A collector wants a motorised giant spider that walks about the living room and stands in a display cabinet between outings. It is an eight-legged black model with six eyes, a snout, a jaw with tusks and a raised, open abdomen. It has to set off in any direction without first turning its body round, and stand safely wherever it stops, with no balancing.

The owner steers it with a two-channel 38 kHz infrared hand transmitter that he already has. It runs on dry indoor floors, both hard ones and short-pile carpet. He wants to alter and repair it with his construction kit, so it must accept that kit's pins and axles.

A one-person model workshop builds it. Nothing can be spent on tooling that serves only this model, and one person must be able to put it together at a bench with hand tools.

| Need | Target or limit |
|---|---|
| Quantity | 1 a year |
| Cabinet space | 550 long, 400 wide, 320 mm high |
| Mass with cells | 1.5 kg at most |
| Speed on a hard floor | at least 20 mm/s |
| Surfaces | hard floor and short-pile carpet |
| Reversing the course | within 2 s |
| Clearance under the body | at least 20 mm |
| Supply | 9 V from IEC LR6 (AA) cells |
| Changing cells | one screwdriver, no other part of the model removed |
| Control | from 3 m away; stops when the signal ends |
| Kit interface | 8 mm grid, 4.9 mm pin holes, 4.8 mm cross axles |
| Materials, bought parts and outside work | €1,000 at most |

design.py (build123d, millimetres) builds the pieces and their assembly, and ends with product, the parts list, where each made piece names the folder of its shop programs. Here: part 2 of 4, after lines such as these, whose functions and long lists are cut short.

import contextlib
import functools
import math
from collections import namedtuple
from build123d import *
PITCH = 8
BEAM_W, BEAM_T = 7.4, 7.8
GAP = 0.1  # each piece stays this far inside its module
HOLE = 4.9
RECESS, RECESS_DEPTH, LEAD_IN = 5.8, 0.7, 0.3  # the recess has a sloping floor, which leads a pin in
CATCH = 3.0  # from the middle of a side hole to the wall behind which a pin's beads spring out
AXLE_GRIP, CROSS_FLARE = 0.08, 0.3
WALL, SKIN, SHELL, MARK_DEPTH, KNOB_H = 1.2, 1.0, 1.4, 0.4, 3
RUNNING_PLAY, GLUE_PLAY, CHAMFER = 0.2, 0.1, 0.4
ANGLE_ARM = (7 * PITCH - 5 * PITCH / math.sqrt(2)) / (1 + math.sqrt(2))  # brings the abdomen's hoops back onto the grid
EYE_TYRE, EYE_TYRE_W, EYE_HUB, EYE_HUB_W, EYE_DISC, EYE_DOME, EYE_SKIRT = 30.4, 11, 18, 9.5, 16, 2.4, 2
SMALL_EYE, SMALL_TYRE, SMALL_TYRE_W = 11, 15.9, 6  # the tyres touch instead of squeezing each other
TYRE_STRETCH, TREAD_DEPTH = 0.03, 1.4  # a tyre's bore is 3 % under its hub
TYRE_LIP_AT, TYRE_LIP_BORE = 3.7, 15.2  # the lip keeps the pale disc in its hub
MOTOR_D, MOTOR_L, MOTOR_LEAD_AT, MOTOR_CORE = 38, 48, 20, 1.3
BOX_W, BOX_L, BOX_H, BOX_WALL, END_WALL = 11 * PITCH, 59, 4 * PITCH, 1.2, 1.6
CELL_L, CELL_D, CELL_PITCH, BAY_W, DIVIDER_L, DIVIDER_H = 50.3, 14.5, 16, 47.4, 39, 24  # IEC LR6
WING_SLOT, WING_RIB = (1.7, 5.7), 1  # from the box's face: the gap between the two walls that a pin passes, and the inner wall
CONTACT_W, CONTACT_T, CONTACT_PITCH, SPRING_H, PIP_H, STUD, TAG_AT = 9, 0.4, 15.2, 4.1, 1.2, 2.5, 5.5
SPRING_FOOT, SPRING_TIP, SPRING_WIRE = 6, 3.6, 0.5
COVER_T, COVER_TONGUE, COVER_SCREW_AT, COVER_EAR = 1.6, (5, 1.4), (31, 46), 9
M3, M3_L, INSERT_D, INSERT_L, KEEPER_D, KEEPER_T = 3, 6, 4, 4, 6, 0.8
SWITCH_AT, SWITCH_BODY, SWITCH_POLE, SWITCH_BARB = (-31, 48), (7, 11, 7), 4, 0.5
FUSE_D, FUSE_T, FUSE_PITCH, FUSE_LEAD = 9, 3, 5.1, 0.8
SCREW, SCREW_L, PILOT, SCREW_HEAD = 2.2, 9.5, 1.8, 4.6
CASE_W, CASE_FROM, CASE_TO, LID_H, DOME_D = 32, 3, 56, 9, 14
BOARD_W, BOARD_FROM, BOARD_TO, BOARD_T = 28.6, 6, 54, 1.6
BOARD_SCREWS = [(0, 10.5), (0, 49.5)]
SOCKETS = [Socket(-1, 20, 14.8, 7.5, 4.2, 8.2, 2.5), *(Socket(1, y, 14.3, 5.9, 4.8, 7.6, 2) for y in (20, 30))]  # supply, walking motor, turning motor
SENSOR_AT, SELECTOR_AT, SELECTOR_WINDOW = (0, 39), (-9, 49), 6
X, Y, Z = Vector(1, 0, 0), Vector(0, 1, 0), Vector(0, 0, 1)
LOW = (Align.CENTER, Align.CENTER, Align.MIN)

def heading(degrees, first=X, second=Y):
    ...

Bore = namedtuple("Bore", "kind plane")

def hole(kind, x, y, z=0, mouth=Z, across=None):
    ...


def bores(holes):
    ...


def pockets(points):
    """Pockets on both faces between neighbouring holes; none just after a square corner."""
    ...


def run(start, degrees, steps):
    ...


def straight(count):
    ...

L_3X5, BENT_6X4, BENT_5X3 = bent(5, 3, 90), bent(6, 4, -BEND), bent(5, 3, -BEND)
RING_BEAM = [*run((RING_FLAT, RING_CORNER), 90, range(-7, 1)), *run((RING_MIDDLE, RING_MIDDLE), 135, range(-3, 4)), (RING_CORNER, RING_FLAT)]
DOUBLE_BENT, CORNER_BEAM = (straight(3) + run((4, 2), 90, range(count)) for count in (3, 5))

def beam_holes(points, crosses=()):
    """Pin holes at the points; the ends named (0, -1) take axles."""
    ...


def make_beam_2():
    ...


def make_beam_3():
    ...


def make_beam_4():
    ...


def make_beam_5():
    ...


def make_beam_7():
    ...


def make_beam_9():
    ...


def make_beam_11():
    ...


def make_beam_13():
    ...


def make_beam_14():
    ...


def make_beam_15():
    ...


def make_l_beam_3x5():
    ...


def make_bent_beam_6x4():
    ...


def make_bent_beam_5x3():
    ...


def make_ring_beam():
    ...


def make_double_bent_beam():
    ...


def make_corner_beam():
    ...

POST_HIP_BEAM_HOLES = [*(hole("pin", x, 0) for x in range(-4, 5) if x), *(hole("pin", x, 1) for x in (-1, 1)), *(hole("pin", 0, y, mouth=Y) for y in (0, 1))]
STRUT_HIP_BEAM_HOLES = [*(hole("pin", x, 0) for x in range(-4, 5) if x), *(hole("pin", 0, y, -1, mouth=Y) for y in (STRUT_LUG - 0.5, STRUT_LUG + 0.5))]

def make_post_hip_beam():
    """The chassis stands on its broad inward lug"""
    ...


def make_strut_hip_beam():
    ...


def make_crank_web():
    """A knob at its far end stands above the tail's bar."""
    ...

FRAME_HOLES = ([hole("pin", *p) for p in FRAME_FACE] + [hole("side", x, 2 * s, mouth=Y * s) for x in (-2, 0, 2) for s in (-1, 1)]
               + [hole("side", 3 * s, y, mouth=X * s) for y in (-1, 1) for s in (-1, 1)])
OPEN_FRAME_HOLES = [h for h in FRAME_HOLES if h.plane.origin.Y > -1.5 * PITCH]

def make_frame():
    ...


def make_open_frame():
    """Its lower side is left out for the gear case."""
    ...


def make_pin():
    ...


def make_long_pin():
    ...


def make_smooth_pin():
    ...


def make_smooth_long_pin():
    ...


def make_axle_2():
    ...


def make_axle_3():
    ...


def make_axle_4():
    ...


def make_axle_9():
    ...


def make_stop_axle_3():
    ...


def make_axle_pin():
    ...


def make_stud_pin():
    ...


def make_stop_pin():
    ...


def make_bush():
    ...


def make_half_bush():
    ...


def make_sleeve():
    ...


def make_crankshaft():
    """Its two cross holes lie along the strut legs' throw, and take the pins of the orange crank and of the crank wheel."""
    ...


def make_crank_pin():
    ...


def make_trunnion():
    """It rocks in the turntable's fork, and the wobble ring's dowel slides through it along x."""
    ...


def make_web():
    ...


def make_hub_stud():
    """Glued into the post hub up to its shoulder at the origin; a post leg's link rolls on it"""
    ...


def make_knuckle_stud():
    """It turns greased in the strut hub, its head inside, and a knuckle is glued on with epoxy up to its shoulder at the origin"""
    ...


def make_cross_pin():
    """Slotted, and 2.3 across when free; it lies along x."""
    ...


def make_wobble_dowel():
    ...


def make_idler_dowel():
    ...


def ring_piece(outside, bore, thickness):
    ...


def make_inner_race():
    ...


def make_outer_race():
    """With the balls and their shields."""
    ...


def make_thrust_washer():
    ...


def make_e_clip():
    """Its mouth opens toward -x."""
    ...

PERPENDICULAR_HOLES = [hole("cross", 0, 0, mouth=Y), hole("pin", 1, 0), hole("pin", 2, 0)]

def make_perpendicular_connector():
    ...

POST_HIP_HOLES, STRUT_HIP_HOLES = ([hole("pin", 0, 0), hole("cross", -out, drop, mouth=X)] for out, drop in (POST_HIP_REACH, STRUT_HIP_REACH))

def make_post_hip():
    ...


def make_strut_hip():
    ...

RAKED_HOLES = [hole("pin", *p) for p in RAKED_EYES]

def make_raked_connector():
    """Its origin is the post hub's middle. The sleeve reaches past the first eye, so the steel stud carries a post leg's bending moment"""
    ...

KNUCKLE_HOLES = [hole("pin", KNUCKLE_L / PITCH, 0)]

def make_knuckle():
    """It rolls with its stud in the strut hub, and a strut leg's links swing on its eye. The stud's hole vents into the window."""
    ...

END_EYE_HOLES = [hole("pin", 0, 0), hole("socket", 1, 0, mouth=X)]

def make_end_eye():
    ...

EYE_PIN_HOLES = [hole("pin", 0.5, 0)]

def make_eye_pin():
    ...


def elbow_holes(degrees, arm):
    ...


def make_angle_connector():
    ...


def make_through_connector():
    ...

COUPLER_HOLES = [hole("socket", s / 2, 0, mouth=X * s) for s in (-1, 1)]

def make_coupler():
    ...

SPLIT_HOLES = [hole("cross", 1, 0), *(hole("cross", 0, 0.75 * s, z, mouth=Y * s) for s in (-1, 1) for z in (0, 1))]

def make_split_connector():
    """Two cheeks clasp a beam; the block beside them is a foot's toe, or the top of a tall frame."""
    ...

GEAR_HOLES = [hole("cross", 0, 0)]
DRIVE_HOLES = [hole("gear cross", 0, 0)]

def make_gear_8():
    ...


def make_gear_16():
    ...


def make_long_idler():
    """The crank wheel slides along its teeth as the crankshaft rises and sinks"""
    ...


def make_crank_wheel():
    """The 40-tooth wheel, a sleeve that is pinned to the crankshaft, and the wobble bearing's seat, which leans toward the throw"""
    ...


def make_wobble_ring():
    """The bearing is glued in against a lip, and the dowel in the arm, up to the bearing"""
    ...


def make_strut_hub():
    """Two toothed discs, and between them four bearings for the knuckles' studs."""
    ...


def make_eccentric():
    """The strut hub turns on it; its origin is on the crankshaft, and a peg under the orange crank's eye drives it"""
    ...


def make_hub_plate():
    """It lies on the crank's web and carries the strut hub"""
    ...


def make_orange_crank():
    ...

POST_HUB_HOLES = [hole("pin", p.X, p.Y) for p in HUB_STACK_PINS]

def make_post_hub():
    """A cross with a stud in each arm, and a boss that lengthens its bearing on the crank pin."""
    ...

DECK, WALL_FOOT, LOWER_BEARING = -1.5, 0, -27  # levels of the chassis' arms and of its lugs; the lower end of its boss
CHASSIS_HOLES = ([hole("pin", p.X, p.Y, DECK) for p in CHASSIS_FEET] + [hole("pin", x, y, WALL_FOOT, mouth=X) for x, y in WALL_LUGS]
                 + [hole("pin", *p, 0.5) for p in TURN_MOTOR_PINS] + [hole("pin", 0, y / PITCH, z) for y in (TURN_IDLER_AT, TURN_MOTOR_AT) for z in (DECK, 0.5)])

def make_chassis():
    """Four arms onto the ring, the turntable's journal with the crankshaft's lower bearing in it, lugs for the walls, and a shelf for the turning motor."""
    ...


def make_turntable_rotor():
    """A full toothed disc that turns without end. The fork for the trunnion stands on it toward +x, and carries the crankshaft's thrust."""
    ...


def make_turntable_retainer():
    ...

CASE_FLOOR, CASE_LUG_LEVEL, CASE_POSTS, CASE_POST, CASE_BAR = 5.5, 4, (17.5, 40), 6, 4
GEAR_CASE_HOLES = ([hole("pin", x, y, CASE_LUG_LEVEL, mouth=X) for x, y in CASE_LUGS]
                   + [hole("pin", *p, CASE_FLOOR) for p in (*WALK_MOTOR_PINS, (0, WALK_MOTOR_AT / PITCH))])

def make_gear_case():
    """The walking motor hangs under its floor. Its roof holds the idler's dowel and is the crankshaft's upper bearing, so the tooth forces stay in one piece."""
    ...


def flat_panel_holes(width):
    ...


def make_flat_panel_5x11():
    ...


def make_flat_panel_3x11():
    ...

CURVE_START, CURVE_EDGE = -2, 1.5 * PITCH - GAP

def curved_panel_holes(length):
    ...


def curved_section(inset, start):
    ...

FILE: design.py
def curved_panel(length):
    cuts = bores(curved_panel_holes(length))
    long, low, notches = length * PITCH - 2 * GAP, -BEAM_T / 2, range(-(length // 2 - 1), length // 2, 4)
    outside, inside = curved_section(0, -2 * PITCH), curved_section(WALL, -2 * PITCH)
    with BuildPart() as hollow:
        with BuildSketch(Plane.XY.offset(low)):
            with Locations((0, PITCH + CATCH - PITCH + GAP / 2)):
                Rectangle(long - 2 * WALL, 2 * PITCH)
            with Locations(*[(x * PITCH, -PITCH) for x in range(-(length // 2), length // 2 + 1, 2)], *[(x * PITCH, PITCH) for x in notches]):
                Circle(BEAM_W / 2 + 3 * GAP, mode=Mode.SUBTRACT)
        extrude(amount=BEAM_T)
        extrude(inside, amount=long, both=True, mode=Mode.INTERSECT)
    with BuildPart() as part:
        with BuildSketch(Plane.XY.offset(low)):
            with Locations((0, PITCH / 2)):
                Rectangle(long, 4 * PITCH - 2 * GAP)
        extrude(amount=PITCH)
        extrude(outside, amount=long, both=True, mode=Mode.INTERSECT)
        add(hollow.part, mode=Mode.SUBTRACT)
        with BuildSketch(Plane.XY.offset(low)):
            with Locations(*[(x * PITCH, PITCH - 0.5) for x in notches]):
                Circle(HOLE / 2)
        extrude(amount=PITCH, mode=Mode.SUBTRACT)
        add(cuts, mode=Mode.SUBTRACT)
    return part.part


def make_curved_panel_7x3():
    return curved_panel(7)


def make_curved_panel_11x3():
    return curved_panel(11)


# ---------------------------------------------------------------- fairings
# A shell arched over y: its crest lies at (crest_y, crest_z). Outline: corners, or (x, y, bulge) for an arc to that corner.
# Marks are sunk in its face: x, y, length, width and angle. A round rim runs through the points given.
Fairing = namedtuple("Fairing", "radius crest_y crest_z outline holes windows marks rim", defaults=((), (), ()))
JAW = Fairing(45, 0, 5.7, [(-6, -3.9), (31, -3.9), (33.5, 0.3), (16, 21), (-6, 22, -0.6)], [hole("side", x, 0, mouth=-Y) for x in (-0.5, 0.5)], [(4, 16)],
              [(6.5, 1, 3.6, 3.6, 0), (3, -3.9, 22, 3, 0)])
TUSK = Fairing(45, 12, 4.5, [(-2.5, -2), (22, -9.5, -4), (39.5, 14, -6), (39, 36), (36, 36), (36, 11.5), (4, 11.5), (-2.5, 2.5)], GEAR_HOLES,
               rim=[(-2.3, -2), (9, -9), (22, -9.5), (35.5, -1), (39.5, 14), (38.5, 36)])
RIM_D = 4.4


def arch(shape, drop):
    """All that lies under the fairing's outer face, or under its inner one with drop = SHELL."""
    with BuildPart() as part:
        with Locations((0, shape.crest_y, shape.crest_z - shape.radius)):
            Cylinder(shape.radius - drop, 20 * PITCH, rotation=(0, 90, 0))
    return part.part


def fairing(shape):
    cuts, outer, inner, middle = bores(shape.holes), arch(shape, 0), arch(shape, SHELL), arch(shape, SHELL / 2)
    under_marks = arch(shape, MARK_DEPTH)
    with BuildPart() as marks:
        for x, y, long, wide, angle in shape.marks:
            with BuildSketch(Plane.XY.offset(shape.crest_z + 1)):
                with Locations((x, y)):
                    SlotOverall(long, wide, rotation=angle) if long > wide else Circle(wide / 2)
            extrude(amount=shape.radius, dir=-Z)
        if shape.marks:
            add(under_marks, mode=Mode.SUBTRACT)
            cuts.append(marks.part)
    with BuildPart() as mount:
        for h in shape.holes:
            if h.kind == "cross":
                with BuildSketch(Plane.XY.offset(-BEAM_T / 2)):
                    Circle(BEAM_W / 2)
                extrude(amount=BEAM_T)
                continue
            reach = PITCH / 2 + WALL if h.kind == "socket" else CATCH
            with BuildSketch(Plane(h.plane.origin + h.plane.z_dir * BEAM_T / 2, x_dir=Z.cross(h.plane.z_dir), z_dir=h.plane.z_dir)):
                Circle(BEAM_W / 2)
                with Locations((0, PITCH / 2)):
                    Trapezoid(BEAM_W + 1, PITCH, 86.4, rotation=180)
            extrude(amount=-BEAM_T / 2 - reach)
            with BuildSketch(Plane(h.plane.origin - h.plane.z_dir * (reach + PITCH) - Z * PITCH, x_dir=h.plane.z_dir, z_dir=Z)):
                Rectangle(2 * PITCH + 0.24, 2 * PITCH)
            extrude(amount=2 * PITCH, mode=Mode.SUBTRACT)
        add(middle, mode=Mode.INTERSECT)
    with BuildPart() as part:
        with BuildSketch(Plane.XY.offset(shape.crest_z + 1)):
            with BuildLine():
                for a, b in zip([shape.outline[-1], *shape.outline], shape.outline):
                    if len(b) == 3:
                        SagittaArc(a[:2], b[:2], b[2])
                    else:
                        Line(a[:2], b[:2])
            make_face()
            for window in shape.windows:
                with Locations(window):
                    Circle(RECESS / 2, mode=Mode.SUBTRACT)
        extrude(amount=shape.radius, dir=-Z)
        add(outer, mode=Mode.INTERSECT)
        add(inner, mode=Mode.SUBTRACT)
        add(mount.part)
        if shape.rim:
            with BuildLine() as path:
                Spline(*[(x, y, shape.crest_z - shape.radius + math.sqrt((shape.radius - RIM_D / 3) ** 2 - (y - shape.crest_y) ** 2)) for x, y in shape.rim])
            with BuildSketch(Plane(path.line @ 0, z_dir=path.line % 0)):
                Circle(RIM_D / 2)
            sweep()
        add(cuts, mode=Mode.SUBTRACT)
    return part.part


def other_hand(right):
    with BuildPart() as part:
        mirror(right, about=Plane.YZ)
    return part.part


def mirrored(holes):
    return [Bore(h.kind, Plane(h.plane.origin - X * 2 * h.plane.origin.X, x_dir=h.plane.x_dir, z_dir=h.plane.z_dir - X * 2 * h.plane.z_dir.X)) for h in holes]


def make_jaw_right():
    return fairing(JAW)


def make_jaw_left():
    return other_hand(fairing(JAW))


def make_tusk_right():
    return fairing(TUSK)


def make_tusk_left():
    return other_hand(fairing(TUSK))


# The blades are built in place on the body's right side. A station is its y, and then the (x, z) of the points through which its arcs run.
BLADE_T = 2
SNOUT_SLOPE, SPINE_START, SPINE_EYES, SPINE_END = 9, Vector(0, -3, 8.4), (3, 6), 10  # the row of connectors between the snout's halves
SPINE = heading(-SNOUT_SLOPE, -Y, Z)
SNOUT_STATIONS = [(-30, (4.2, 70), (26, 69), (44.5, 63), (46, 58.5), (46, 53)),
                  (-70, (4.2, 64.5), (23, 64.5), (40, 60), (41.5, 55), (41.5, 49)),
                  (-108, (4.2, 57), (20, 58.5), (35, 56.5), (37.5, 52.5), (38, 47))]
SNOUT_TIP, SNOUT_BAY, SNOUT_CORNER, SNOUT_SWEEP = -107, 3, (24, -46), (-106, 56.5, -90)  # the front edge is hollow, and the flank is swept back from it
SNOUT_VENTS, VENT = [(36, -44), (37, -49)], (8, 2)
SNOUT_HOLES = [hole("pin", *(SPINE_START + SPINE * k + X), mouth=X) for k in SPINE_EYES]
WING_STATIONS = [(-68, (44.2, 33.5), (60, 35.5), (76, 35)), (-28, (44.2, 40.5), (64, 41.5), (82, 33)), (3.9, (44.2, 37), (65, 35), (82, 22))]
WING_OUTLINE = [(44.5, 3.9), (44.5, -58), (60, -61), (72.5, -67), (76, -18), (83, -8), (83, 3.9)]
WING_HOLES, WING_VENT = [hole("pin", 10, 0, 2.5, mouth=Y)], (73, -14)
SHOULDER_STATIONS = [(24, (53.5, 76), (59, 66), (61.5, 51)), (-10, (53, 62), (63.5, 55.5), (69, 43)),
                     (-36, (52.5, 60.5), (64.5, 55.5), (71, 42.5)), (-68, (52.5, 57), (64.5, 52.5), (71, 40))]
SHOULDER_TIP, SHOULDER_WAIST, SHOULDER_TOP, SHOULDER_TAIL = (-67, 41), (-55, 55), 62, [(10, 80), (23, 80), (23, 56), (-11, 44)]  # its outline in y and z
SHOULDER_TRIM = [(50, -42), (66, -58), (66, -68), (50, -68)]  # in x and y: it squares off the front edge
SHOULDER_PINS, SHOULDER_LEVEL, SHOULDER_VENT = (-5, -3), 6, (60, -30)
SHOULDER_HOLES = [*(hole("pin", 6, y, SHOULDER_LEVEL, mouth=X) for y in SHOULDER_PINS), hole("pin", 7.25, sum(SHOULDER_PINS) / 2, 6.25, mouth=Y)]


def blade(stations, thickness=BLADE_T):
    """A sheet lofted through the stations, thickened downward, with a round outer edge."""
    with BuildPart() as part:
        for y, *points in stations:
            face = [Vector(p) for p in points]
            back = [p + (b - a).normalized().cross(Z) * thickness for a, p, b in zip([face[0], *face], face, [*face[1:], face[-1]])]
            with BuildSketch(Plane.XZ.offset(-y)):
                with BuildLine():
                    for side in (face, back):
                        for k in range(0, len(side) - 1, 2):
                            ThreePointArc(*side[k:k + 3])
                    Line(face[0], back[0])
                    SagittaArc(face[-1], back[-1], thickness / 3)
                make_face()
        loft()
    return part.part


def beneath(stations, drop):
    """All that lies more than drop under a blade's face, down to the ring."""
    with BuildPart() as part:
        for y, *points in stations:
            face = [Vector(p) - Y * drop for p in points]
            with BuildSketch(Plane.XZ.offset(-y)):
                with BuildLine():
                    for k in range(0, len(face) - 1, 2):
                        ThreePointArc(*face[k:k + 3])
                    Polyline(face[-1], (face[-1].X, 0), (face[0].X, 0), face[0])
                make_face()
        loft()
    return part.part


def vents(stations, places, angle):
    """Short grooves in a blade's face."""
    floor = beneath(stations, 2 * MARK_DEPTH)
    with BuildPart() as part:
        with BuildSketch(Plane.XY.offset(PITCH)):
            with Locations(*places):
                SlotOverall(*VENT, rotation=angle)
        extrude(amount=10 * PITCH)
        add(floor, mode=Mode.SUBTRACT)
    return part.part


def make_snout_right():
    sheet, under, cuts = blade(SNOUT_STATIONS), beneath(SNOUT_STATIONS, BLADE_T / 2), [*bores(SNOUT_HOLES), vents(SNOUT_STATIONS, SNOUT_VENTS, -20)]
    back, wide, (x, y), (front, top, foot) = SNOUT_STATIONS[0][0], 6 * PITCH, SNOUT_CORNER, SNOUT_SWEEP
    inner, crease, hem = SNOUT_STATIONS[-1][1][0], SNOUT_STATIONS[-1][3][0], SNOUT_STATIONS[-1][-1][1] - 1
    with BuildPart() as bosses:
        for h in SNOUT_HOLES:
            with BuildSketch(Plane.YZ.shift_origin((0, h.plane.origin.Y, h.plane.origin.Z)).offset(inner + GAP)):
                Circle(BEAM_W / 2)
                Rectangle(BEAM_W, PITCH, align=(Align.CENTER, Align.MIN))
            extrude(amount=BEAM_T - 2 * GAP)
        add(under, mode=Mode.INTERSECT)
    with BuildPart() as part:
        add([sheet, bosses.part])
        with BuildSketch():
            with BuildLine():
                SagittaArc((inner, SNOUT_TIP), (crease, SNOUT_TIP), SNOUT_BAY)
                Polyline((crease, SNOUT_TIP), (wide, SNOUT_TIP), (wide, y), (x, back - 1), (0, back - 1), (0, SNOUT_TIP), (inner, SNOUT_TIP))
            make_face()
        extrude(amount=10 * PITCH, dir=Z, mode=Mode.INTERSECT)
        with BuildSketch(Plane.YZ.offset(crease - BLADE_T)):
            Polygon((foot, hem), (front, top - BLADE_T), (front - PITCH, top - BLADE_T), (front - PITCH, hem), align=None)
        extrude(amount=PITCH + BLADE_T, dir=X, mode=Mode.SUBTRACT)
        add(cuts, mode=Mode.SUBTRACT)
    return part.part


def make_snout_left():
    return other_hand(make_snout_right())


def make_wing_right():
    sheet, cuts = blade(WING_STATIONS), [*bores(WING_HOLES), vents(WING_STATIONS, [WING_VENT], 80)]
    with BuildPart() as part:
        add(sheet)
        with BuildSketch():
            Polygon(*WING_OUTLINE, align=None)
        extrude(amount=8 * PITCH, dir=Z, mode=Mode.INTERSECT)
        with Locations(WING_HOLES[0].plane):
            Cylinder(BEAM_W / 2 + GAP, BEAM_T - 2 * GAP)
        add(cuts, mode=Mode.SUBTRACT)
    return part.part


def make_wing_left():
    return other_hand(make_wing_right())


def make_shoulder_right():
    """A pointed blade that rises along the head behind, a deep rib under it, and a bar that is pinned to the wall."""
    sheet, under, cuts = blade(SHOULDER_STATIONS), beneath(SHOULDER_STATIONS, BLADE_T), [*bores(SHOULDER_HOLES), vents(SHOULDER_STATIONS, [SHOULDER_VENT], 90)]
    first, last, rib = (h.plane.origin for h in SHOULDER_HOLES)
    with BuildPart() as web:
        with Locations((rib.X, rib.Y, first.Z - BEAM_W / 2 + WALL)):
            Box(4 * PITCH, BEAM_T, 3 * PITCH, align=LOW)
        add(under, mode=Mode.INTERSECT)
    with BuildPart() as part:
        add(sheet)
        with BuildSketch(Plane.YZ):
            with BuildLine():
                ThreePointArc(SHOULDER_TIP, SHOULDER_WAIST, (first.Y, SHOULDER_TOP))
                Polyline((first.Y, SHOULDER_TOP), *SHOULDER_TAIL, SHOULDER_TIP)
            make_face()
        extrude(amount=10 * PITCH, dir=X, mode=Mode.INTERSECT)
        with BuildSketch():
            Polygon(*SHOULDER_TRIM, align=None)
        extrude(amount=SHOULDER_TOP, dir=Z, mode=Mode.SUBTRACT)
        add(web.part)
        with BuildSketch(Plane.YZ.offset(first.X)):
            SlotCenterPoint((rib.Y, first.Z), (last.Y, last.Z), BEAM_W)
        extrude(amount=BEAM_T / 2, both=True)
        with Locations((first.X + PITCH / 2, rib.Y, first.Z)):
            Box(BLADE_T, BEAM_T - 2 * GAP, BEAM_W - 2 * WALL - 2 * GAP)
        add(cuts, mode=Mode.SUBTRACT)
    return part.part


def make_shoulder_left():
    return other_hand(make_shoulder_right())


CAP_HOLES = [hole("socket", 0, 0, mouth=-X)]
CAP_ROOT, CAP_TOP, CAP_THROAT, CAP_TIP, CAP_TIP_W, CAP_ROUND = 1, 4.6, -6, (21, -15), 6, 1.6


def make_tail_cap():
    """A slim horn that curves outward and down from the tail bar's end."""
    cuts, (x, y) = bores(CAP_HOLES), CAP_TIP
    with BuildPart() as part:
        with BuildSketch():
            with BuildLine():
                TangentArc((CAP_ROOT, CAP_TOP), CAP_TIP, tangent=X)
                SagittaArc((CAP_ROOT, CAP_THROAT), (x - CAP_TIP_W, y), 2.5)
                Line(CAP_TIP, (x - CAP_TIP_W, y))
                Line((CAP_ROOT, CAP_THROAT), (CAP_ROOT, CAP_TOP))
            make_face()
        extrude(amount=BEAM_T / 2 + 2 * GAP, both=True)
        fillet(part.edges().filter_by(GeomType.CIRCLE), CAP_ROUND)
        with BuildSketch(Plane.YZ.offset(-BEAM_T / 2)):
            Circle(BEAM_W / 2 - GAP)
        extrude(amount=BEAM_T / 2 + CAP_ROOT)
        add(cuts, mode=Mode.SUBTRACT)
    return part.part


# The visor is built in place; its top carries on the roof's curve.
ROOF_LEVEL, ROOF_PANEL_AT, VISOR_FOOT, VISOR_AT, VISOR_ROUND, VISOR_SPOTS = 16.5, 2.5, 15, -4, 1, (2.5, 16.1)
VISOR_HOLES = [hole("pin", s * x, VISOR_AT, z, mouth=Y) for s in (-1, 1) for x, z in ((3, VISOR_FOOT), VISOR_SPOTS)]


def make_visor():
    cuts, face = bores(VISOR_HOLES), Plane.XZ.offset(BEAM_T / 2 - VISOR_AT * PITCH)
    start, edge = ROOF_PANEL_AT * PITCH + CURVE_START, ROOF_PANEL_AT * PITCH + CURVE_EDGE
    top, low, foot = ROOF_LEVEL * PITCH + BEAM_T / 2, ROOF_LEVEL * PITCH - BEAM_T / 2, VISOR_FOOT * PITCH - BEAM_T / 2
    with BuildSketch() as outline:
        with BuildLine():
            Line((-start, top), (start, top))
            for s in (-1, 1):
                Bezier((s * start, top), (s * (edge - 7), top), (s * (edge - 1.5), top - 2), (s * edge, low))
            Polyline((edge, low), (edge, foot), (-edge, foot), (-edge, low))
        make_face()
    with BuildPart() as part:
        extrude(face * outline.sketch, amount=BEAM_T, dir=Y)
        fillet(part.faces().sort_by(Axis.Y)[0].edges(), VISOR_ROUND)
        with BuildSketch(face.offset(-SHELL)):
            with Locations((0, (top + foot) / 2)):
                RectangleRounded(2 * (VISOR_SPOTS[0] * PITCH - BEAM_W / 2 - GAP), top - foot - 2 * SHELL, 2)
        extrude(amount=-BEAM_T, mode=Mode.SUBTRACT)
        add(cuts, mode=Mode.SUBTRACT)
    return part.part


BEARER_HOLES = [hole("pin", x, s * y, z) for s in (-1, 1) for x, y, z in ((0, 2, 0), (-0.5, 1, 0.5))]


def make_roof_bearer():
    """It brings the roof half a module up and in"""
    cuts = bores(BEARER_HOLES)
    with BuildPart() as part:
        with BuildSketch():
            SlotCenterToCenter(4 * PITCH, BEAM_W, rotation=90)
        extrude(amount=BEAM_T / 2, both=True)
        with BuildSketch(Plane.XY.offset(PITCH / 2)):
            with Locations((-PITCH / 2, 0)):
                SlotCenterToCenter(2 * PITCH, BEAM_W, rotation=90)
        extrude(amount=BEAM_T / 2, both=True)
        add(cuts, mode=Mode.SUBTRACT)
    return part.part


NOSE_ROOT_HOLES = [*(hole("pin", x, SPINE_START.Y, 9, mouth=Y) for x in (-1, 1)), hole("socket", *(SPINE_START + SPINE), mouth=SPINE, across=X)]


def make_nose_root():
    """It is pinned to the head's front frame, and sets the slope of the snout; built in place"""
    cuts, (_, right, socket) = bores(NOSE_ROOT_HOLES), NOSE_ROOT_HOLES
    with BuildPart() as part:
        with BuildSketch(Plane.XZ.offset(-right.plane.origin.Y)):
            SlotCenterPoint((0, right.plane.origin.Z), (right.plane.origin.X, right.plane.origin.Z), BEAM_W)
        extrude(amount=BEAM_T / 2, both=True)
        with BuildSketch(socket.plane.offset(BEAM_T / 2)):
            Circle(BEAM_W / 2 - GAP)
        extrude(amount=-1.75 * PITCH)
        add(cuts, mode=Mode.SUBTRACT)
    return part.part


# The right wall, in place: two uprights, a flank under the wing, a rail for the shoulder and a lug for the wing's bracket.
HEAD_FRAMES, TIES, WALL_AT, JAW_RAIL, PANEL_LUG, BRACKET_AT = (-2, 2), (10, 12), 5, 5.5, (-1, 7), Vector(6, 1, 0.5)
FLANK_FRONT, FLANK_FOOT, FLANK_TOP, FLANK_CORNER = -56, 4, 44, 8
WALL_HOLES = ([hole("pin", WALL_AT, y, z, mouth=X) for y in HEAD_FRAMES for z in (WALL_FOOT, CASE_LUG_LEVEL, JAW_RAIL, *TIES)]
              + [hole("pin", WALL_AT, y, z, mouth=X) for y, z in (PANEL_LUG, *((y, SHOULDER_LEVEL) for y in SHOULDER_PINS))]
              + [hole("pin", *(BRACKET_AT + Y + X * k), mouth=Y) for k in (0, 1)])


def make_wall_right():
    cuts, middle, (front, back), rail = bores(WALL_HOLES), Plane.YZ.offset(WALL_AT * PITCH), (y * PITCH for y in HEAD_FRAMES), SHOULDER_LEVEL * PITCH
    with BuildPart() as part:
        with BuildSketch(middle):
            for y in (front, back):
                SlotCenterPoint((y, TIES[-1] * PITCH / 2), (y, WALL_FOOT), BEAM_W)
            SlotCenterPoint(((SHOULDER_PINS[0] * PITCH + front) / 2, rail), (front, rail), BEAM_W)
            SlotCenterPoint(((front + PANEL_LUG[0] * PITCH) / 2, PANEL_LUG[1] * PITCH), Vector(PANEL_LUG) * PITCH, BEAM_W)
        extrude(amount=BEAM_T / 2, both=True)
        with BuildSketch(middle.offset(BEAM_T / 2)) as flank:
            Polygon((back, FLANK_FOOT), (back, FLANK_TOP), (front, rail), (SHOULDER_PINS[0] * PITCH, rail), (FLANK_FRONT, FLANK_TOP - PITCH / 2), (FLANK_FRONT, FLANK_FOOT), align=None)
            fillet(flank.vertices().group_by(Axis.X)[0], FLANK_CORNER)
        extrude(amount=WALL, dir=-X)
        with BuildSketch(Plane.XZ.offset(-back)):
            SlotCenterPoint(((WALL_AT + 1) * PITCH, BRACKET_AT.Z * PITCH), ((BRACKET_AT.X + 1) * PITCH, BRACKET_AT.Z * PITCH), BEAM_W)
        extrude(amount=BEAM_T / 2, both=True)
        add(cuts, mode=Mode.SUBTRACT)
    return part.part


def make_wall_left():
    return other_hand(make_wall_right())


FANG_HOLES = [hole("pin", 0, 0, mouth=X)]
FANG_NECK = [(3.8, 3.9), (3.8, -3.3), (8.3, -5.9)]
FANG_RIM = [(18.8, 3), (19.4, 2.4), (18.6, 0), (16.8, -1.4), (16, -3.6), (12.4, -6.4), (12, -7.7), (7.8, -9.7), (7.6, -11.1)]  # in scallops
FANG_TIP, FANG_FIELD, FANG_RIDGE = -13.5, -9.8, -8
FANG_BACK, FANG_T, FANG_STEP = 3.8, 1.4, 0.4


def make_fang():
    """A scalloped blade, a raised field on it."""
    cuts = bores(FANG_HOLES)
    with BuildPart() as part:
        for level, thickness, half, tip in ((0, FANG_T, FANG_NECK + FANG_RIM, FANG_TIP), (FANG_T, FANG_STEP, FANG_NECK, FANG_FIELD)):
            with BuildSketch(Plane.XY.offset(FANG_BACK + level)):
                with BuildLine():
                    corners = [*[(-x, y) for x, y in half[::-1]], *half]
                    Polyline(corners)
                    ThreePointArc(corners[-1], (0, tip), corners[0])
                make_face()
            extrude(amount=thickness, dir=Z)
        with BuildSketch(Plane.XY.offset(FANG_BACK + FANG_T + FANG_STEP)):
            neck, top = FANG_NECK[0]
            with Locations((0, (top + FANG_RIDGE) / 2)):
                Rectangle(2 * neck, top - FANG_RIDGE)
        extrude(amount=FANG_STEP)
        with BuildSketch(Plane.YZ):
            Circle(BEAM_W / 2)
            with Locations((0, (FANG_BACK + 0.5) / 2)):
                Trapezoid(BEAM_W + 0.3, FANG_BACK + 0.5, 88, rotation=180)
        extrude(amount=3.8, both=True)
        add(cuts, mode=Mode.SUBTRACT)
    return part.part


BROW_HOLES = [hole("socket", x, 0, mouth=-Z) for x in (-3, 3)]
BROW_L, BROW_FLAT, BROW_TIP, BROW_H, BROW_DROP, BROW_FRONT, BROW_BACK = 84, 56, 6, 9.6, 0.8, PITCH / 2 + WALL, -1.5


def brow_body(drop):
    """All that lies behind the brow's face, or behind its back with drop = SHELL."""
    flat, end, front, back = BROW_FLAT / 2, BROW_L / 2, BROW_FRONT - drop, BROW_BACK - drop
    with BuildPart() as part:
        with BuildSketch(Plane.XZ):
            with BuildLine():
                Line((-flat, front), (flat, front))
                for side in (-1, 1):
                    TangentArc((flat * side, front), (end * side, back), tangent=X * side)
                Polyline((-end, back), (-end, -BROW_H), (end, -BROW_H), (end, back))
            make_face()
        extrude(amount=BROW_L / 2, both=True)
    return part.part


def make_brow():
    cuts, outer, inner, end = bores(BROW_HOLES), brow_body(0), brow_body(SHELL), BROW_L / 2
    with BuildPart() as part:
        with BuildSketch():
            with Locations((0, -BROW_DROP)):
                Polygon(*[(s * x, s * y) for s in (1, -1) for x, y in ((end - BROW_TIP, -BROW_H / 2), (end - 1, -1), (end - 1, 1), (end - BROW_TIP, BROW_H / 2))], align=None)
        extrude(amount=PITCH, both=True)
        add(outer, mode=Mode.INTERSECT)
        add(inner, mode=Mode.SUBTRACT)
        with BuildSketch(Plane.XY.offset(BROW_FRONT - SHELL / 2)):
            with Locations(*[h.plane.origin for h in BROW_HOLES]):
                Circle(BEAM_W / 2)
        extrude(amount=SHELL / 2 - BROW_FRONT - BEAM_T / 2)
        add(cuts, mode=Mode.SUBTRACT)
    return part.part


# ---------------------------------------------------------------- eyes
def make_eye_hub():
    cuts = bores(GEAR_HOLES)
    with BuildPart() as part:
        with BuildSketch(Plane.XZ):
            back, front = -BEAM_T / 2, EYE_HUB_W - BEAM_T / 2
            Polygon((0, back), (EYE_HUB / 2 + 0.05, back), (EYE_HUB / 2 - 0.05, front), (EYE_DISC / 2 - 0.2, front), (EYE_DISC / 2 - 0.2, front - EYE_SKIRT), (EYE_DISC / 2 - 0.4, back + WALL),
                    (BEAM_W / 2, back + WALL), (BEAM_W / 2 - GAP, BEAM_T / 2), (0, BEAM_T / 2), align=None)
        revolve(axis=Axis.Z)
        add(cuts, mode=Mode.SUBTRACT)
    return part.part


def make_eye_disc():
    """The origin lies on the hub's rim."""
    rim, skirt = EYE_DISC / 2, EYE_DISC / 2 - 0.2 + AXLE_GRIP / 2
    with BuildPart() as part:
        with BuildSketch(Plane.XZ):
            with BuildLine():
                TangentArc((0, EYE_DOME), (rim, 0.6), tangent=X)
                Polyline((rim, 0.6), (rim, 0), (skirt, 0), (skirt, -EYE_SKIRT + 0.3), (skirt - 0.3, -EYE_SKIRT), (skirt - WALL, -EYE_SKIRT), (skirt - WALL, 0))
                TangentArc((0, EYE_DOME - WALL), (skirt - WALL, 0), tangent=X)
                Line((0, EYE_DOME), (0, EYE_DOME - WALL))
            make_face()
        revolve(axis=Axis.Z)
    return part.part


def tyre(outer, bore, width, blocks):
    """Centred on the origin; the tread blocks of the two sides are staggered."""
    with BuildPart() as part:
        Cylinder(outer / 2, width)
        chamfer(part.edges().filter_by(GeomType.CIRCLE), min(width / 8, 0.8))
        Cylinder(bore * (1 - TYRE_STRETCH) / 2, width, mode=Mode.SUBTRACT)
        for side in (-1, 1) if blocks else ():
            with BuildSketch():
                with PolarLocations(outer / 2, blocks, 90 / blocks * side):
                    Rectangle(2 * TREAD_DEPTH, outer / blocks * 1.1)
            extrude(amount=side * width / 2, mode=Mode.SUBTRACT)
    return part.part


def make_eye_tyre():
    blank = tyre(EYE_TYRE, EYE_HUB, EYE_TYRE_W, 20)
    with BuildPart() as part:
        add(blank)
        with BuildSketch(Plane.XY.offset(TYRE_LIP_AT)):
            Circle(EYE_HUB / 2)
            Circle(TYRE_LIP_BORE / 2, mode=Mode.SUBTRACT)
        extrude(amount=WALL)
    return part.part


def make_small_tyre():
    return tyre(SMALL_TYRE, SMALL_EYE, SMALL_TYRE_W, 0)


def make_small_eye():
    cuts = bores([hole("pin", 0, 0)])
    with BuildPart() as part:
        with BuildSketch():
            Circle(SMALL_EYE / 2)
        extrude(amount=BEAM_T / 2, both=True)
        with BuildSketch(Plane.XY.offset(BEAM_T / 2), Plane.XY.offset(-BEAM_T / 2)):
            Circle(SMALL_EYE / 2 - SKIN)
            Circle(BEAM_W / 2, mode=Mode.SUBTRACT)
            Rectangle(SMALL_EYE, 1, rotation=30, mode=Mode.SUBTRACT)
            Rectangle(SMALL_EYE, 1, rotation=120, mode=Mode.SUBTRACT)
        extrude(amount=WALL, both=True, mode=Mode.SUBTRACT)
        add(cuts, mode=Mode.SUBTRACT)
    return part.part


# ---------------------------------------------------------------- motors, battery box and receiver
# The motor's face lies half a module toward +z of its origin.
MOTOR_HOLES = [hole("pin", *p) for p in ((1, 0), (-1, 0), (2, 0), (-2, 0), (0, 1), (0, -1), (0, 2), (0, -2))]
MOTOR_LEAD = heading(45) * (MOTOR_D / 2 + 1) + Z * (PITCH / 2 - MOTOR_LEAD_AT)


def make_motor():
    cuts = bores(MOTOR_HOLES)
    with BuildPart() as part:
        with BuildSketch(Plane.XY.offset(BEAM_T / 2)):
            Circle(MOTOR_D / 2)
        extrude(amount=2 * GAP - MOTOR_L)
        chamfer(part.edges().sort_by(Axis.Z)[0], 3)
        with BuildSketch(Plane.XY.offset(BEAM_T / 2)):
            with PolarLocations(2 * PITCH, 4):
                Circle(BEAM_W / 2)
        extrude(amount=-PITCH - 1)
        with BuildSketch(Plane(MOTOR_LEAD, z_dir=heading(45))):
            Circle(2.5)
        extrude(amount=-3)
        with Locations((0, 0, -PITCH / 2 - 1 - GAP / 2)):
            Cylinder(BEAM_W / 2 + GAP / 2, 2 * PITCH, align=LOW, mode=Mode.SUBTRACT)
        add(cuts, mode=Mode.SUBTRACT)
    return part.part


def make_motor_output():
    cuts = bores(GEAR_HOLES)
    with BuildPart() as part:
        with Locations((0, 0, -PITCH / 2 - 1)):
            Cylinder(BEAM_W / 2, PITCH + 1 - GAP, align=LOW)
        add(cuts, mode=Mode.SUBTRACT)
    return part.part


# The box's origin is the middle of its lower front edge. The cells lie along y in a bay that opens upward, in three columns and two layers.
# The wings beside the bay are open below, and have double walls for the pins of the bulkhead, the side panels, the stays and the receiver.
BOX_HOLES = ([hole("side", 4 * s, 0.5, z, mouth=-Y) for s in (-1, 1) for z in (0.5, 2.5)]
             + [hole("side", 5 * s, y, z, mouth=X * s) for s in (-1, 1) for y, z in ((3.5, 1.5), (3.5, 3.5), (5.5, 2.5))]
             + [hole("side", 4, BOX_L / PITCH - 0.5, z, mouth=Y) for z in (0.5, 2.5)])
LOWER_LAYER, UPPER_LAYER = BOX_WALL + CELL_D / 2, BOX_WALL + 1.5 * CELL_D
# In series from the minus terminal to the plus terminal, both at the rear; the first has its plus end forward.
CELLS = [(column * CELL_PITCH, z) for column in (1, 0, -1) for z in ((UPPER_LAYER, LOWER_LAYER) if column else (LOWER_LAYER, UPPER_LAYER))]
TONGUES_AT, TONGUE_DROP, WIRE_HOLE = (-CELL_PITCH / 2, CELL_PITCH / 2), 3, 2.4


def on_end_wall(cell, rear):
    """Where a cell's axis meets the bay's front or rear wall."""
    x, z = cell
    inset = GAP + END_WALL
    return Vector(x, BOX_L - inset if rear else inset, z)


BRIDGES = [(on_end_wall(a, k % 2), on_end_wall(b, k % 2), k % 2) for k, (a, b) in enumerate(zip(CELLS, CELLS[1:]))]  # the pip's place, the spring's, and which wall
MINUS_AT, PLUS_AT = on_end_wall(CELLS[0], True), on_end_wall(CELLS[-1], True)
MINUS_TAG, PLUS_TAG = MINUS_AT + heading(45, X, Z) * TAG_AT, PLUS_AT - heading(45, X, Z) * TAG_AT
FLOOR_HOLE = Vector(PLUS_TAG.X, PLUS_TAG.Y - WIRE_HOLE / 2 - 2 * GAP)
# Holes through the end walls, for the contacts' studs and for the minus wire: place, diameter, and which wall.
END_HOLES = ([((pip + spring) / 2, STUD + GLUE_PLAY, rear) for pip, spring, rear in BRIDGES]
             + [(MINUS_AT, STUD + GLUE_PLAY, True), (PLUS_AT, STUD + GLUE_PLAY, True), (MINUS_TAG, WIRE_HOLE, True)])


def end_wall_cores():
    """For the front wall and for the rear one: what forms their holes, and the slots for the cover's tongues."""
    walls, (wide, thick) = [], COVER_TONGUE
    for rear in (False, True):
        with BuildPart() as cores:
            for place, across, wall in END_HOLES:
                if wall == rear:
                    with Locations(place + Y * (END_WALL if rear else -END_WALL) / 2):
                        Cylinder(across / 2, END_WALL + 2 * GAP, rotation=(90, 0, 0))
            for x in () if rear else TONGUES_AT:
                with Locations((x, GAP + END_WALL / 2, BOX_H - TONGUE_DROP + thick / 2)):
                    Box(wide + 4 * GAP, END_WALL + 2 * GAP, thick + 2 * GAP)
        walls.append(cores.part)
    return walls

def make_battery_box():
    cuts = bores(BOX_HOLES) + end_wall_cores()
    (outer, inner), near, roof = WING_SLOT, BAY_W / 2 + BOX_WALL - 0.3, BOX_H - BOX_WALL
    far, rib = BOX_W / 2 - outer, inner + WING_RIB / 2
    with BuildPart() as part:
        with BuildSketch(Plane.XY.offset(BOX_H)):
            with Locations((0, BOX_L / 2)):
                RectangleRounded(BOX_W - 2 * GAP, BOX_L - 2 * GAP, 1.5)
        extrude(amount=-BOX_H)
        with BuildSketch(Plane.XY.offset(BOX_H)):  # the bay
            with Locations((0, BOX_L / 2)):
                Rectangle(BAY_W, BOX_L - 2 * GAP - 2 * END_WALL)
        extrude(amount=BOX_WALL - BOX_H, mode=Mode.SUBTRACT)
        with BuildSketch(Plane.XY.offset(BOX_WALL)):  # dividers between the columns
            with Locations((0, BOX_L / 2)):
                with GridLocations(CELL_PITCH, 0, 2, 1):
                    Rectangle(BOX_WALL + 2 * GAP, DIVIDER_L)
        extrude(amount=DIVIDER_H - BOX_WALL)
        with BuildSketch():  # the wings
            with Locations((0, BOX_L / 2)):
                with GridLocations(near + far, 0, 2, 1):
                    Rectangle(far - near, BOX_L - 2 * outer)
                with GridLocations(BOX_W - 2 * rib, 0, 2, 1):
                    Rectangle(WING_RIB, BOX_L, mode=Mode.SUBTRACT)
            with Locations((0, rib)):
                Rectangle(BOX_W - 2 * rib, WING_RIB, mode=Mode.SUBTRACT)
            with Locations((0, BOX_L - rib)):
                Rectangle(BOX_W / 2 - rib, WING_RIB, align=(Align.MIN, Align.CENTER), mode=Mode.SUBTRACT)
        extrude(amount=roof, mode=Mode.SUBTRACT)
        with BuildSketch(Plane.XY.offset(roof)):  # the boss for the cover's insert
            with Locations(COVER_SCREW_AT):
                Circle(INSERT_D + 2 * GAP)
        extrude(amount=-INSERT_L - 2)
        with Locations((*COVER_SCREW_AT, BOX_H)):
            CounterBoreHole(INSERT_D / 2, KEEPER_D / 2 + 2 * GAP, KEEPER_T + 2 * GAP, KEEPER_T + 2 * GAP + INSERT_L + 1)
        with Locations((*SWITCH_AT, BOX_H)):
            Box(*SWITCH_BODY[:2], 4 * BOX_WALL, mode=Mode.SUBTRACT)
        with Locations(FLOOR_HOLE):
            Cylinder(WIRE_HOLE / 2, 4 * BOX_WALL, mode=Mode.SUBTRACT)
        add(cuts, mode=Mode.SUBTRACT)
    return part.part


def make_battery_cover():
    """Two tongues hook into the box's front wall, and one screw holds its ear. The origin lies on the box's top."""
    (wide, thick), back = COVER_TONGUE, GAP + END_WALL + 2 * GAP
    with BuildPart() as part:
        with BuildSketch():
            with Locations((0, BOX_L / 2)):
                RectangleRounded(BAY_W + 2 * BOX_WALL, BOX_L - 2 * GAP, 1.5)
            SlotCenterPoint(Vector(COVER_SCREW_AT) - X * COVER_EAR / 2, COVER_SCREW_AT, COVER_EAR)
            with Locations(COVER_SCREW_AT):
                Circle(M3 / 2 + GAP, mode=Mode.SUBTRACT)
            with Locations(*[(x, 0) for x in TONGUES_AT]):
                Rectangle(wide + 4 * GAP, 2 * back, mode=Mode.SUBTRACT)
        extrude(amount=COVER_T)
        with BuildSketch(Plane.YZ):
            Polygon((3 * GAP, -TONGUE_DROP), (back + thick, -TONGUE_DROP), (back + thick, 0), (back, 0), (back, thick - TONGUE_DROP), (3 * GAP + 0.5, thick - TONGUE_DROP),
                    (3 * GAP, thick - TONGUE_DROP - 0.5), align=None)
        tongue = extrude(amount=wide / 2, both=True, mode=Mode.PRIVATE)
        with Locations(*[(x, 0) for x in TONGUES_AT]):
            add(tongue)
        with BuildSketch():  # ribs that keep the cells down
            with Locations((0, BOX_L / 2)):
                with GridLocations(0, BOX_L / 2, 1, 2):
                    Rectangle(BAY_W - 4 * GAP, BOX_WALL)
        extrude(amount=UPPER_LAYER + CELL_D / 2 + 2 * GAP - BOX_H)
    return part.part


def make_insert():
    return ring_piece(INSERT_D, M3, -INSERT_L)


def make_keeper():
    """It stays on the screw's thread, so that the screw can't leave the cover."""
    return ring_piece(KEEPER_D, M3, KEEPER_T)


def make_cover_screw():
    with BuildPart() as part:
        with BuildSketch(Plane.XZ):
            Polygon((0, -M3_L), (1.15, -M3_L), (M3 / 2, 0.36 - M3_L), (M3 / 2, 0), (2.8, 0), (2.8, 1.08), (1.6, 2.4), (0, 2.4), align=None)
        revolve(axis=Axis.Z)
    return part.part


def contact(springs, pips):
    """A plate on a stud, with a spring for each minus end and a pip for each plus end; a single one has a solder tag toward +x."""
    with BuildPart() as part:
        with BuildSketch():
            if springs and pips:
                SlotCenterToCenter(CONTACT_PITCH, CONTACT_W)
            else:
                Circle(CONTACT_W / 2)
                SlotCenterPoint((TAG_AT / 2, 0), (TAG_AT, 0), STUD)
        extrude(amount=CONTACT_T)
        Cylinder(STUD / 2, END_WALL - CONTACT_T, align=(Align.CENTER, Align.CENTER, Align.MAX))
        for x in springs:
            with Locations((x, 0, CONTACT_T)):
                Cone(SPRING_FOOT / 2, SPRING_TIP / 2, SPRING_H - CONTACT_T, align=LOW)
                Cone(SPRING_FOOT / 2 - SPRING_WIRE, SPRING_TIP / 2 - SPRING_WIRE, SPRING_H - CONTACT_T, align=LOW, mode=Mode.SUBTRACT)
        for x in pips:
            with Locations((x, 0, CONTACT_T)):
                Cone(SPRING_FOOT / 2, SPRING_TIP / 2, PIP_H - CONTACT_T, align=LOW)
    return part.part


def make_cell_bridge():
    return contact([-CONTACT_PITCH / 2], [CONTACT_PITCH / 2])


def make_cell_terminal():
    return contact([0], [])


def make_plus_terminal():
    return contact([], [0])


def make_cell():
    with BuildPart() as part:
        with BuildSketch(Plane.XZ):
            Polygon((0, 0), (6.75, 0), (7.15, 0.5), (7.15, 48.6), (6.75, 49.1), (2.55, 49.1), (2.55, CELL_L), (0, CELL_L), align=None)
        revolve(axis=Axis.Z)
    return part.part


def make_switch():
    """A snap-in slide switch; the origin lies on the panel's face. It only switches on and off, and doesn't reverse"""
    wide, long, deep = SWITCH_BODY
    with BuildPart() as part:
        with Locations((0, 0, -deep)):
            Box(wide - 2 * GAP, long - 2 * GAP, deep, align=LOW)
            with GridLocations(0, 2 * SWITCH_POLE, 1, 2):
                Box(2, 0.6, 6)
        with BuildSketch(Plane.YZ):
            with Locations((0, -BOX_WALL - GAP)):
                reach = long / 2 - GAP
                Polygon((-reach, -3), (reach, -3), (reach + SWITCH_BARB, 0), (-reach - SWITCH_BARB, 0), align=None)
        extrude(amount=2, both=True)
        Box(wide + 2, long + 2, 1, align=LOW)
        with Locations((0, 2, 1)):
            Box(4, 4, 4, align=LOW)
    return part.part


def make_fuse():
    """A radial disc that hangs by its leads; the origin is the tip of the first."""
    with BuildPart() as part:
        with Locations((0, 0), (0, FUSE_PITCH)):
            Box(FUSE_LEAD, FUSE_LEAD, FUSE_D, align=(Align.CENTER, Align.CENTER, Align.MAX))
        with Locations((0, FUSE_PITCH / 2, -FUSE_D)):
            Cylinder(FUSE_D / 2, FUSE_T, rotation=(0, 90, 0))
    return part.part


# The receiver's origin is the middle hole of its lug; the board lies on z = 0.
TRAY_HOLES = [hole("pin", x, 0) for x in range(-2, 3)]
CASE_MIDDLE, CASE_L = (CASE_FROM + CASE_TO) / 2, CASE_TO - CASE_FROM
SCREW_SEAT = -BEAM_T / 2 + 2


def make_receiver_tray():
    cuts = bores(TRAY_HOLES) + pockets(run((-2, 0), 0, range(5)))
    with BuildPart() as part:
        with BuildSketch():
            SlotCenterToCenter(4 * PITCH, BEAM_W)
        extrude(amount=BEAM_T / 2, both=True)
        with BuildSketch():
            with Locations((0, CASE_MIDDLE)):
                RectangleRounded(CASE_W, CASE_L, 2)
        extrude(amount=-BEAM_T / 2)
        with BuildSketch():
            with Locations((0, CASE_MIDDLE + 0.5)):
                RectangleRounded(CASE_W - 2 * WALL, CASE_L - 2 * WALL - 1, 1)
            with Locations(*BOARD_SCREWS):
                Circle(SCREW_HEAD / 2 + 1, mode=Mode.SUBTRACT)
        extrude(amount=WALL - BEAM_T / 2, mode=Mode.SUBTRACT)
        for start, across in ((SCREW_SEAT, SCREW_HEAD), (0, SCREW + 2 * GAP)):
            with BuildSketch(Plane.XY.offset(start)):
                with Locations(*BOARD_SCREWS):
                    Circle(across / 2)
            extrude(amount=-PITCH / 2, mode=Mode.SUBTRACT)
        add(cuts, mode=Mode.SUBTRACT)
    return part.part


def make_receiver_lid():
    """Of clear resin without pigment, so that infrared reaches the detector, which has its own daylight filter"""
    middle, long = CASE_MIDDLE + 0.5, CASE_L - 1
    with BuildPart() as part:
        with BuildSketch():
            with Locations((0, middle)):
                RectangleRounded(CASE_W, long, 2)
        extrude(amount=LID_H)
        with Locations((*SENSOR_AT, LID_H - 2)):
            Sphere(DOME_D / 2, arc_size1=0, align=LOW)
        with BuildSketch():
            with Locations((0, middle)):
                RectangleRounded(CASE_W - 2 * WALL, long - 2 * WALL, 1)
        extrude(amount=LID_H - WALL, mode=Mode.SUBTRACT)
        with Locations((*SENSOR_AT, LID_H - 2)):
            Sphere(DOME_D / 2 - WALL, mode=Mode.SUBTRACT)
        with BuildSketch(Plane.XY.offset(BOARD_T)):
            with Locations(*BOARD_SCREWS):
                Circle(SCREW)
        extrude(amount=LID_H - WALL / 2 - BOARD_T)
        with Locations(*[(x, y, BOARD_T) for x, y in BOARD_SCREWS]):
            Cylinder(PILOT / 2, SCREW_SEAT + SCREW_L - BOARD_T + 0.5, align=LOW, mode=Mode.SUBTRACT)
        for size in SOCKETS:
            with Locations((size.side * CASE_W / 2, size.y)):
                Box(4 * WALL, size.wide + 1, BOARD_T + size.high + 0.5, align=LOW, mode=Mode.SUBTRACT)
        with Locations((*SELECTOR_AT, LID_H)):
            Box(SELECTOR_WINDOW, SELECTOR_WINDOW, 4 * WALL, mode=Mode.SUBTRACT)
    return part.part


def make_receiver_board():
    with BuildPart() as part:
        with BuildSketch():
            with Locations((0, (BOARD_FROM + BOARD_TO) / 2)):
                Rectangle(BOARD_W, BOARD_TO - BOARD_FROM)
            with Locations(*BOARD_SCREWS):
                Circle(2.7 / 2, mode=Mode.SUBTRACT)
        extrude(amount=BOARD_T)
    return part.part


def socket(size):
    """Two poles, side entry, with its plug in it; the mouth faces +x at the origin."""
    with BuildPart() as part:
        with Locations((-size.long / 2, 0)):
            Box(size.long, size.wide, size.high, align=LOW)
        with Locations((1, 0, 0.4)):
            Box(2, size.wide - 0.4, size.high - 0.8, align=LOW)
    return part.part


def make_supply_socket():
    return socket(SOCKETS[0])


def make_motor_socket():
    return socket(SOCKETS[1])


def make_screw():
    with BuildPart() as part:
        with BuildSketch(Plane.XZ):
            Polygon((0, -SCREW_L), (0.2, -SCREW_L), (SCREW / 2, 0.8 * SCREW - SCREW_L), (SCREW / 2, 0), (2.1, 0), (2.1, 1.06), (1.4, 1.83), (0, 1.83), align=None)
        revolve(axis=Axis.Z)
    return part.part


# ---------------------------------------------------------------- the kit
# holes: where a piece takes pins and axles. shank: from and to along x, for what goes into them; lips: where its beads catch.
# A piece with grams is one of the kit's stock pieces, which are sold singly.
Piece = namedtuple("Piece", "make finish material holes shank lips bought grams", defaults=("resin", (), None, (), None, None))
ACETAL, NYLON, STEEL = "acetal (POM)", "PA6", "steel C45"  # a toy: no leaded steel
BLACK, BLUE, TAN, RED, ORANGE = "#141414 plastic", "#0a5cc0 plastic", "#d2ac58 plastic", "#b81c14 plastic", "#d8500c plastic"
GREY, DARK_GREY, PALE, TYRE = "#8e8c88 plastic", "#55544f plastic", "#c4c0ba plastic", "black rubber"
BLACKENED = "blackened steel"
MOTOR_NAME = "gear motor XL 9 V 5 W with planetary gearbox and thermal fuse"


def stock(make, finish, grams, holes=(), material="ABS"):
    return Piece(make, finish, material, holes, grams=grams)


def pin_piece(make, finish, grams, start, end, lips):
    return Piece(make, finish, ACETAL, (), (start * PITCH, end * PITCH), [k * PITCH for k in lips], grams=grams)


def short_pin(make, finish):
    return pin_piece(make, finish, 0.16, -1, 1, (-0.5, 0.5))


def long_pin(make, finish):
    return pin_piece(make, finish, 0.27, -1, 2, (-0.5, 1.5))


def axle_piece(make, finish, grams, modules):
    return pin_piece(make, finish, grams, -modules / 2, modules / 2, ())


KIT = {
    "Beam 2": Piece(make_beam_2, BLACK, holes=beam_holes(straight(2))),
    "Beam 3": Piece(make_beam_3, BLACK, holes=beam_holes(straight(3))),
    "Beam 4": Piece(make_beam_4, BLACK, holes=beam_holes(straight(4))),
    "Beam 5": Piece(make_beam_5, BLACK, holes=beam_holes(straight(5))),
    "Beam 7": Piece(make_beam_7, BLACK, holes=beam_holes(straight(7))),
    "Beam 9": Piece(make_beam_9, BLACK, holes=beam_holes(straight(9))),
    "Beam 11": Piece(make_beam_11, BLACK, holes=beam_holes(straight(11))),
    "Beam 13": Piece(make_beam_13, BLACK, holes=beam_holes(straight(13))),
    "Beam 14": Piece(make_beam_14, BLACK, holes=beam_holes(straight(14))),
    "Beam 15": Piece(make_beam_15, BLACK, holes=beam_holes(straight(15))),
    "L beam 3x5": Piece(make_l_beam_3x5, BLACK, holes=beam_holes(L_3X5)),
    "Bent beam 6x4": Piece(make_bent_beam_6x4, BLACK, holes=beam_holes(BENT_6X4, (0, -1))),
    "Bent beam 5x3": Piece(make_bent_beam_5x3, BLACK, holes=beam_holes(BENT_5X3, (0, -1))),
    "Ring beam": Piece(make_ring_beam, BLACK, holes=beam_holes(RING_BEAM)),
    "Post hip beam": Piece(make_post_hip_beam, BLACK, holes=POST_HIP_BEAM_HOLES),
    "Strut hip beam": Piece(make_strut_hip_beam, BLACK, holes=STRUT_HIP_BEAM_HOLES),
    "Double bent beam": Piece(make_double_bent_beam, BLACK, holes=beam_holes(DOUBLE_BENT, (-1,))),
    "Corner beam": Piece(make_corner_beam, BLACK, holes=beam_holes(CORNER_BEAM)),
    "Crank web": Piece(make_crank_web, BLACK, holes=beam_holes(straight(3), (0, -1))),
    "Frame": Piece(make_frame, BLACK, holes=FRAME_HOLES),
    "Open frame": Piece(make_open_frame, BLACK, holes=OPEN_FRAME_HOLES),
    "Pin": short_pin(make_pin, BLACK),
    "Blue pin": short_pin(make_pin, BLUE),
    "Stud pin": pin_piece(make_stud_pin, PALE, 0.1, -1, 0, (-0.5,)),
    "Long pin": long_pin(make_long_pin, BLUE),
    "Black long pin": long_pin(make_long_pin, BLACK),
    "Grey long pin": long_pin(make_long_pin, GREY),
    "Smooth split pin": long_pin(make_smooth_long_pin, TAN),
    "Smooth split black pin": long_pin(make_smooth_long_pin, BLACK),
    "Smooth split short pin": short_pin(make_smooth_pin, BLUE),
    "Axle pin": pin_piece(make_axle_pin, BLUE, 0.23, -1, 1, (-0.5,)),
    "Tan axle pin": pin_piece(make_axle_pin, TAN, 0.23, -1, 1, (-0.5,)),
    "Stop pin": pin_piece(make_stop_pin, BLACK, 0.33, -2, 0, (-1.5,)),
    "Red axle 2": axle_piece(make_axle_2, RED, 0.23, 2),
    "Black axle 2": axle_piece(make_axle_2, BLACK, 0.23, 2),
    "Axle 3": axle_piece(make_axle_3, GREY, 0.43, 3),
    "Red axle 3": axle_piece(make_axle_3, RED, 0.43, 3),
    "Axle 4": axle_piece(make_axle_4, BLACK, 0.59, 4),
    "Axle 9": axle_piece(make_axle_9, BLACK, 1.18, 9),
    "Stop axle 3": axle_piece(make_stop_axle_3, DARK_GREY, 0.42, 3),
    "Bush": stock(make_bush, BLACK, 0.14, GEAR_HOLES),
    "Half bush": stock(make_half_bush, BLACK, 0.07, GEAR_HOLES),
    "Red half bush": stock(make_half_bush, RED, 0.07, GEAR_HOLES),
    "Blue half bush": stock(make_half_bush, BLUE, 0.07, GEAR_HOLES),
    "Sleeve": stock(make_sleeve, BLACK, 0.2, [hole("pin", 0, 0)]),
    "Pale sleeve": stock(make_sleeve, PALE, 0.2, [hole("pin", 0, 0)]),
    "Perpendicular connector": stock(make_perpendicular_connector, BLACK, 0.65, PERPENDICULAR_HOLES),
    "End eye": stock(make_end_eye, BLACK, 0.45, END_EYE_HOLES),
    "Tan end eye": stock(make_end_eye, TAN, 0.45, END_EYE_HOLES),
    "Eye pin": Piece(make_eye_pin, BLACK, ACETAL, EYE_PIN_HOLES, (-PITCH, 0), (-PITCH / 2,), grams=0.4),
    "Angle connector": stock(make_angle_connector, BLACK, 0.64, elbow_holes(45, ANGLE_ARM)),
    "Through connector": stock(make_through_connector, BLACK, 0.61, elbow_holes(0, 1.5 * PITCH)),
    "Coupler": stock(make_coupler, BLACK, 0.4, COUPLER_HOLES),
    "Split connector": stock(make_split_connector, BLACK, 0.66, SPLIT_HOLES),
    "Post hip": Piece(make_post_hip, BLACK, holes=POST_HIP_HOLES),
    "Strut hip": Piece(make_strut_hip, BLACK, holes=STRUT_HIP_HOLES),
    "Raked connector": Piece(make_raked_connector, BLACK, holes=RAKED_HOLES),
    "Knuckle": Piece(make_knuckle, BLACK, holes=KNUCKLE_HOLES),
    "Post hub": Piece(make_post_hub, BLACK, holes=POST_HUB_HOLES),
    "Strut hub": Piece(make_strut_hub, BLACK),
    "Eccentric": Piece(make_eccentric, BLACK),
    "Hub plate": Piece(make_hub_plate, BLACK),
    "Orange crank": Piece(make_orange_crank, ORANGE),
    "Crankshaft": Piece(make_crankshaft, BLACKENED, STEEL),
    "Steel web": Piece(make_web, BLACKENED, STEEL),
    "Crank pin": Piece(make_crank_pin, BLACKENED, STEEL),
    "Hub stud": Piece(make_hub_stud, BLACKENED, STEEL),
    "Knuckle stud": Piece(make_knuckle_stud, BLACKENED, STEEL),
    "Trunnion": Piece(make_trunnion, BLACKENED, STEEL),
    "Cross pin": Piece(make_cross_pin, BLACKENED, "spring steel", bought={"bought": "slotted spring pin ISO 8752 2 x 12", "grams": 0.2}),
    "Thrust washer": Piece(make_thrust_washer, "steel", "spring steel", bought={"bought": "hardened thrust washer 7.2 x 10 x 0.5", "grams": 0.15}),
    "E-clip": Piece(make_e_clip, BLACKENED, "spring steel", bought={"bought": "DIN6799 4"}),
    "Wobble dowel": Piece(make_wobble_dowel, "steel", "steel", bought={"bought": "ISO2338 4x16"}),
    "Idler dowel": Piece(make_idler_dowel, "steel", "steel", bought={"bought": "ISO2338 5x32"}),
    "Inner race": Piece(make_inner_race, "steel", "steel", bought={"bought": "BEARING 6801"}),
    "Outer race": Piece(make_outer_race, "steel", "steel", bought={"bought": "BEARING 6801"}),
    "Gear 8": stock(make_gear_8, BLACK, 0.2, DRIVE_HOLES, ACETAL),
    "Gear 16": stock(make_gear_16, BLACK, 0.7, DRIVE_HOLES, ACETAL),
    "Long idler": Piece(make_long_idler, BLACK),
    "Crank wheel": Piece(make_crank_wheel, BLACK),
    "Wobble ring": Piece(make_wobble_ring, BLACK),
    "Chassis": Piece(make_chassis, BLACK, holes=CHASSIS_HOLES),
    "Turntable rotor": Piece(make_turntable_rotor, BLACK),
    "Turntable retainer": Piece(make_turntable_retainer, BLACK),
    "Gear case": Piece(make_gear_case, BLACK, holes=GEAR_CASE_HOLES),
    "Flat panel 5x11": Piece(make_flat_panel_5x11, BLACK, holes=flat_panel_holes(5)),
    "Flat panel 3x11": Piece(make_flat_panel_3x11, BLACK, holes=flat_panel_holes(3)),
    "Curved panel 7x3": Piece(make_curved_panel_7x3, BLACK, holes=curved_panel_holes(7)),
    "Curved panel 11x3": Piece(make_curved_panel_11x3, BLACK, holes=curved_panel_holes(11)),
    "Snout right": Piece(make_snout_right, BLACK, holes=SNOUT_HOLES),
    "Snout left": Piece(make_snout_left, BLACK, holes=mirrored(SNOUT_HOLES)),
    "Jaw right": Piece(make_jaw_right, BLACK, holes=JAW.holes),
    "Jaw left": Piece(make_jaw_left, BLACK, holes=mirrored(JAW.holes)),
    "Tusk right": Piece(make_tusk_right, BLACK, holes=TUSK.holes),
    "Tusk left": Piece(make_tusk_left, BLACK, holes=mirrored(TUSK.holes)),
    "Wing right": Piece(make_wing_right, BLACK, holes=WING_HOLES),
    "Wing left": Piece(make_wing_left, BLACK, holes=mirrored(WING_HOLES)),
    "Shoulder right": Piece(make_shoulder_right, BLACK, holes=SHOULDER_HOLES),
    "Shoulder left": Piece(make_shoulder_left, BLACK, holes=mirrored(SHOULDER_HOLES)),
    "Tail cap": Piece(make_tail_cap, BLACK, holes=CAP_HOLES),
    "Visor": Piece(make_visor, BLACK, holes=VISOR_HOLES),
    "Roof bearer": Piece(make_roof_bearer, BLACK, holes=BEARER_HOLES),
    "Nose root": Piece(make_nose_root, BLACK, holes=NOSE_ROOT_HOLES),
    "Wall right": Piece(make_wall_right, BLACK, holes=WALL_HOLES),
    "Wall left": Piece(make_wall_left, BLACK, holes=mirrored(WALL_HOLES)),
    "Fang": Piece(make_fang, PALE, holes=FANG_HOLES),
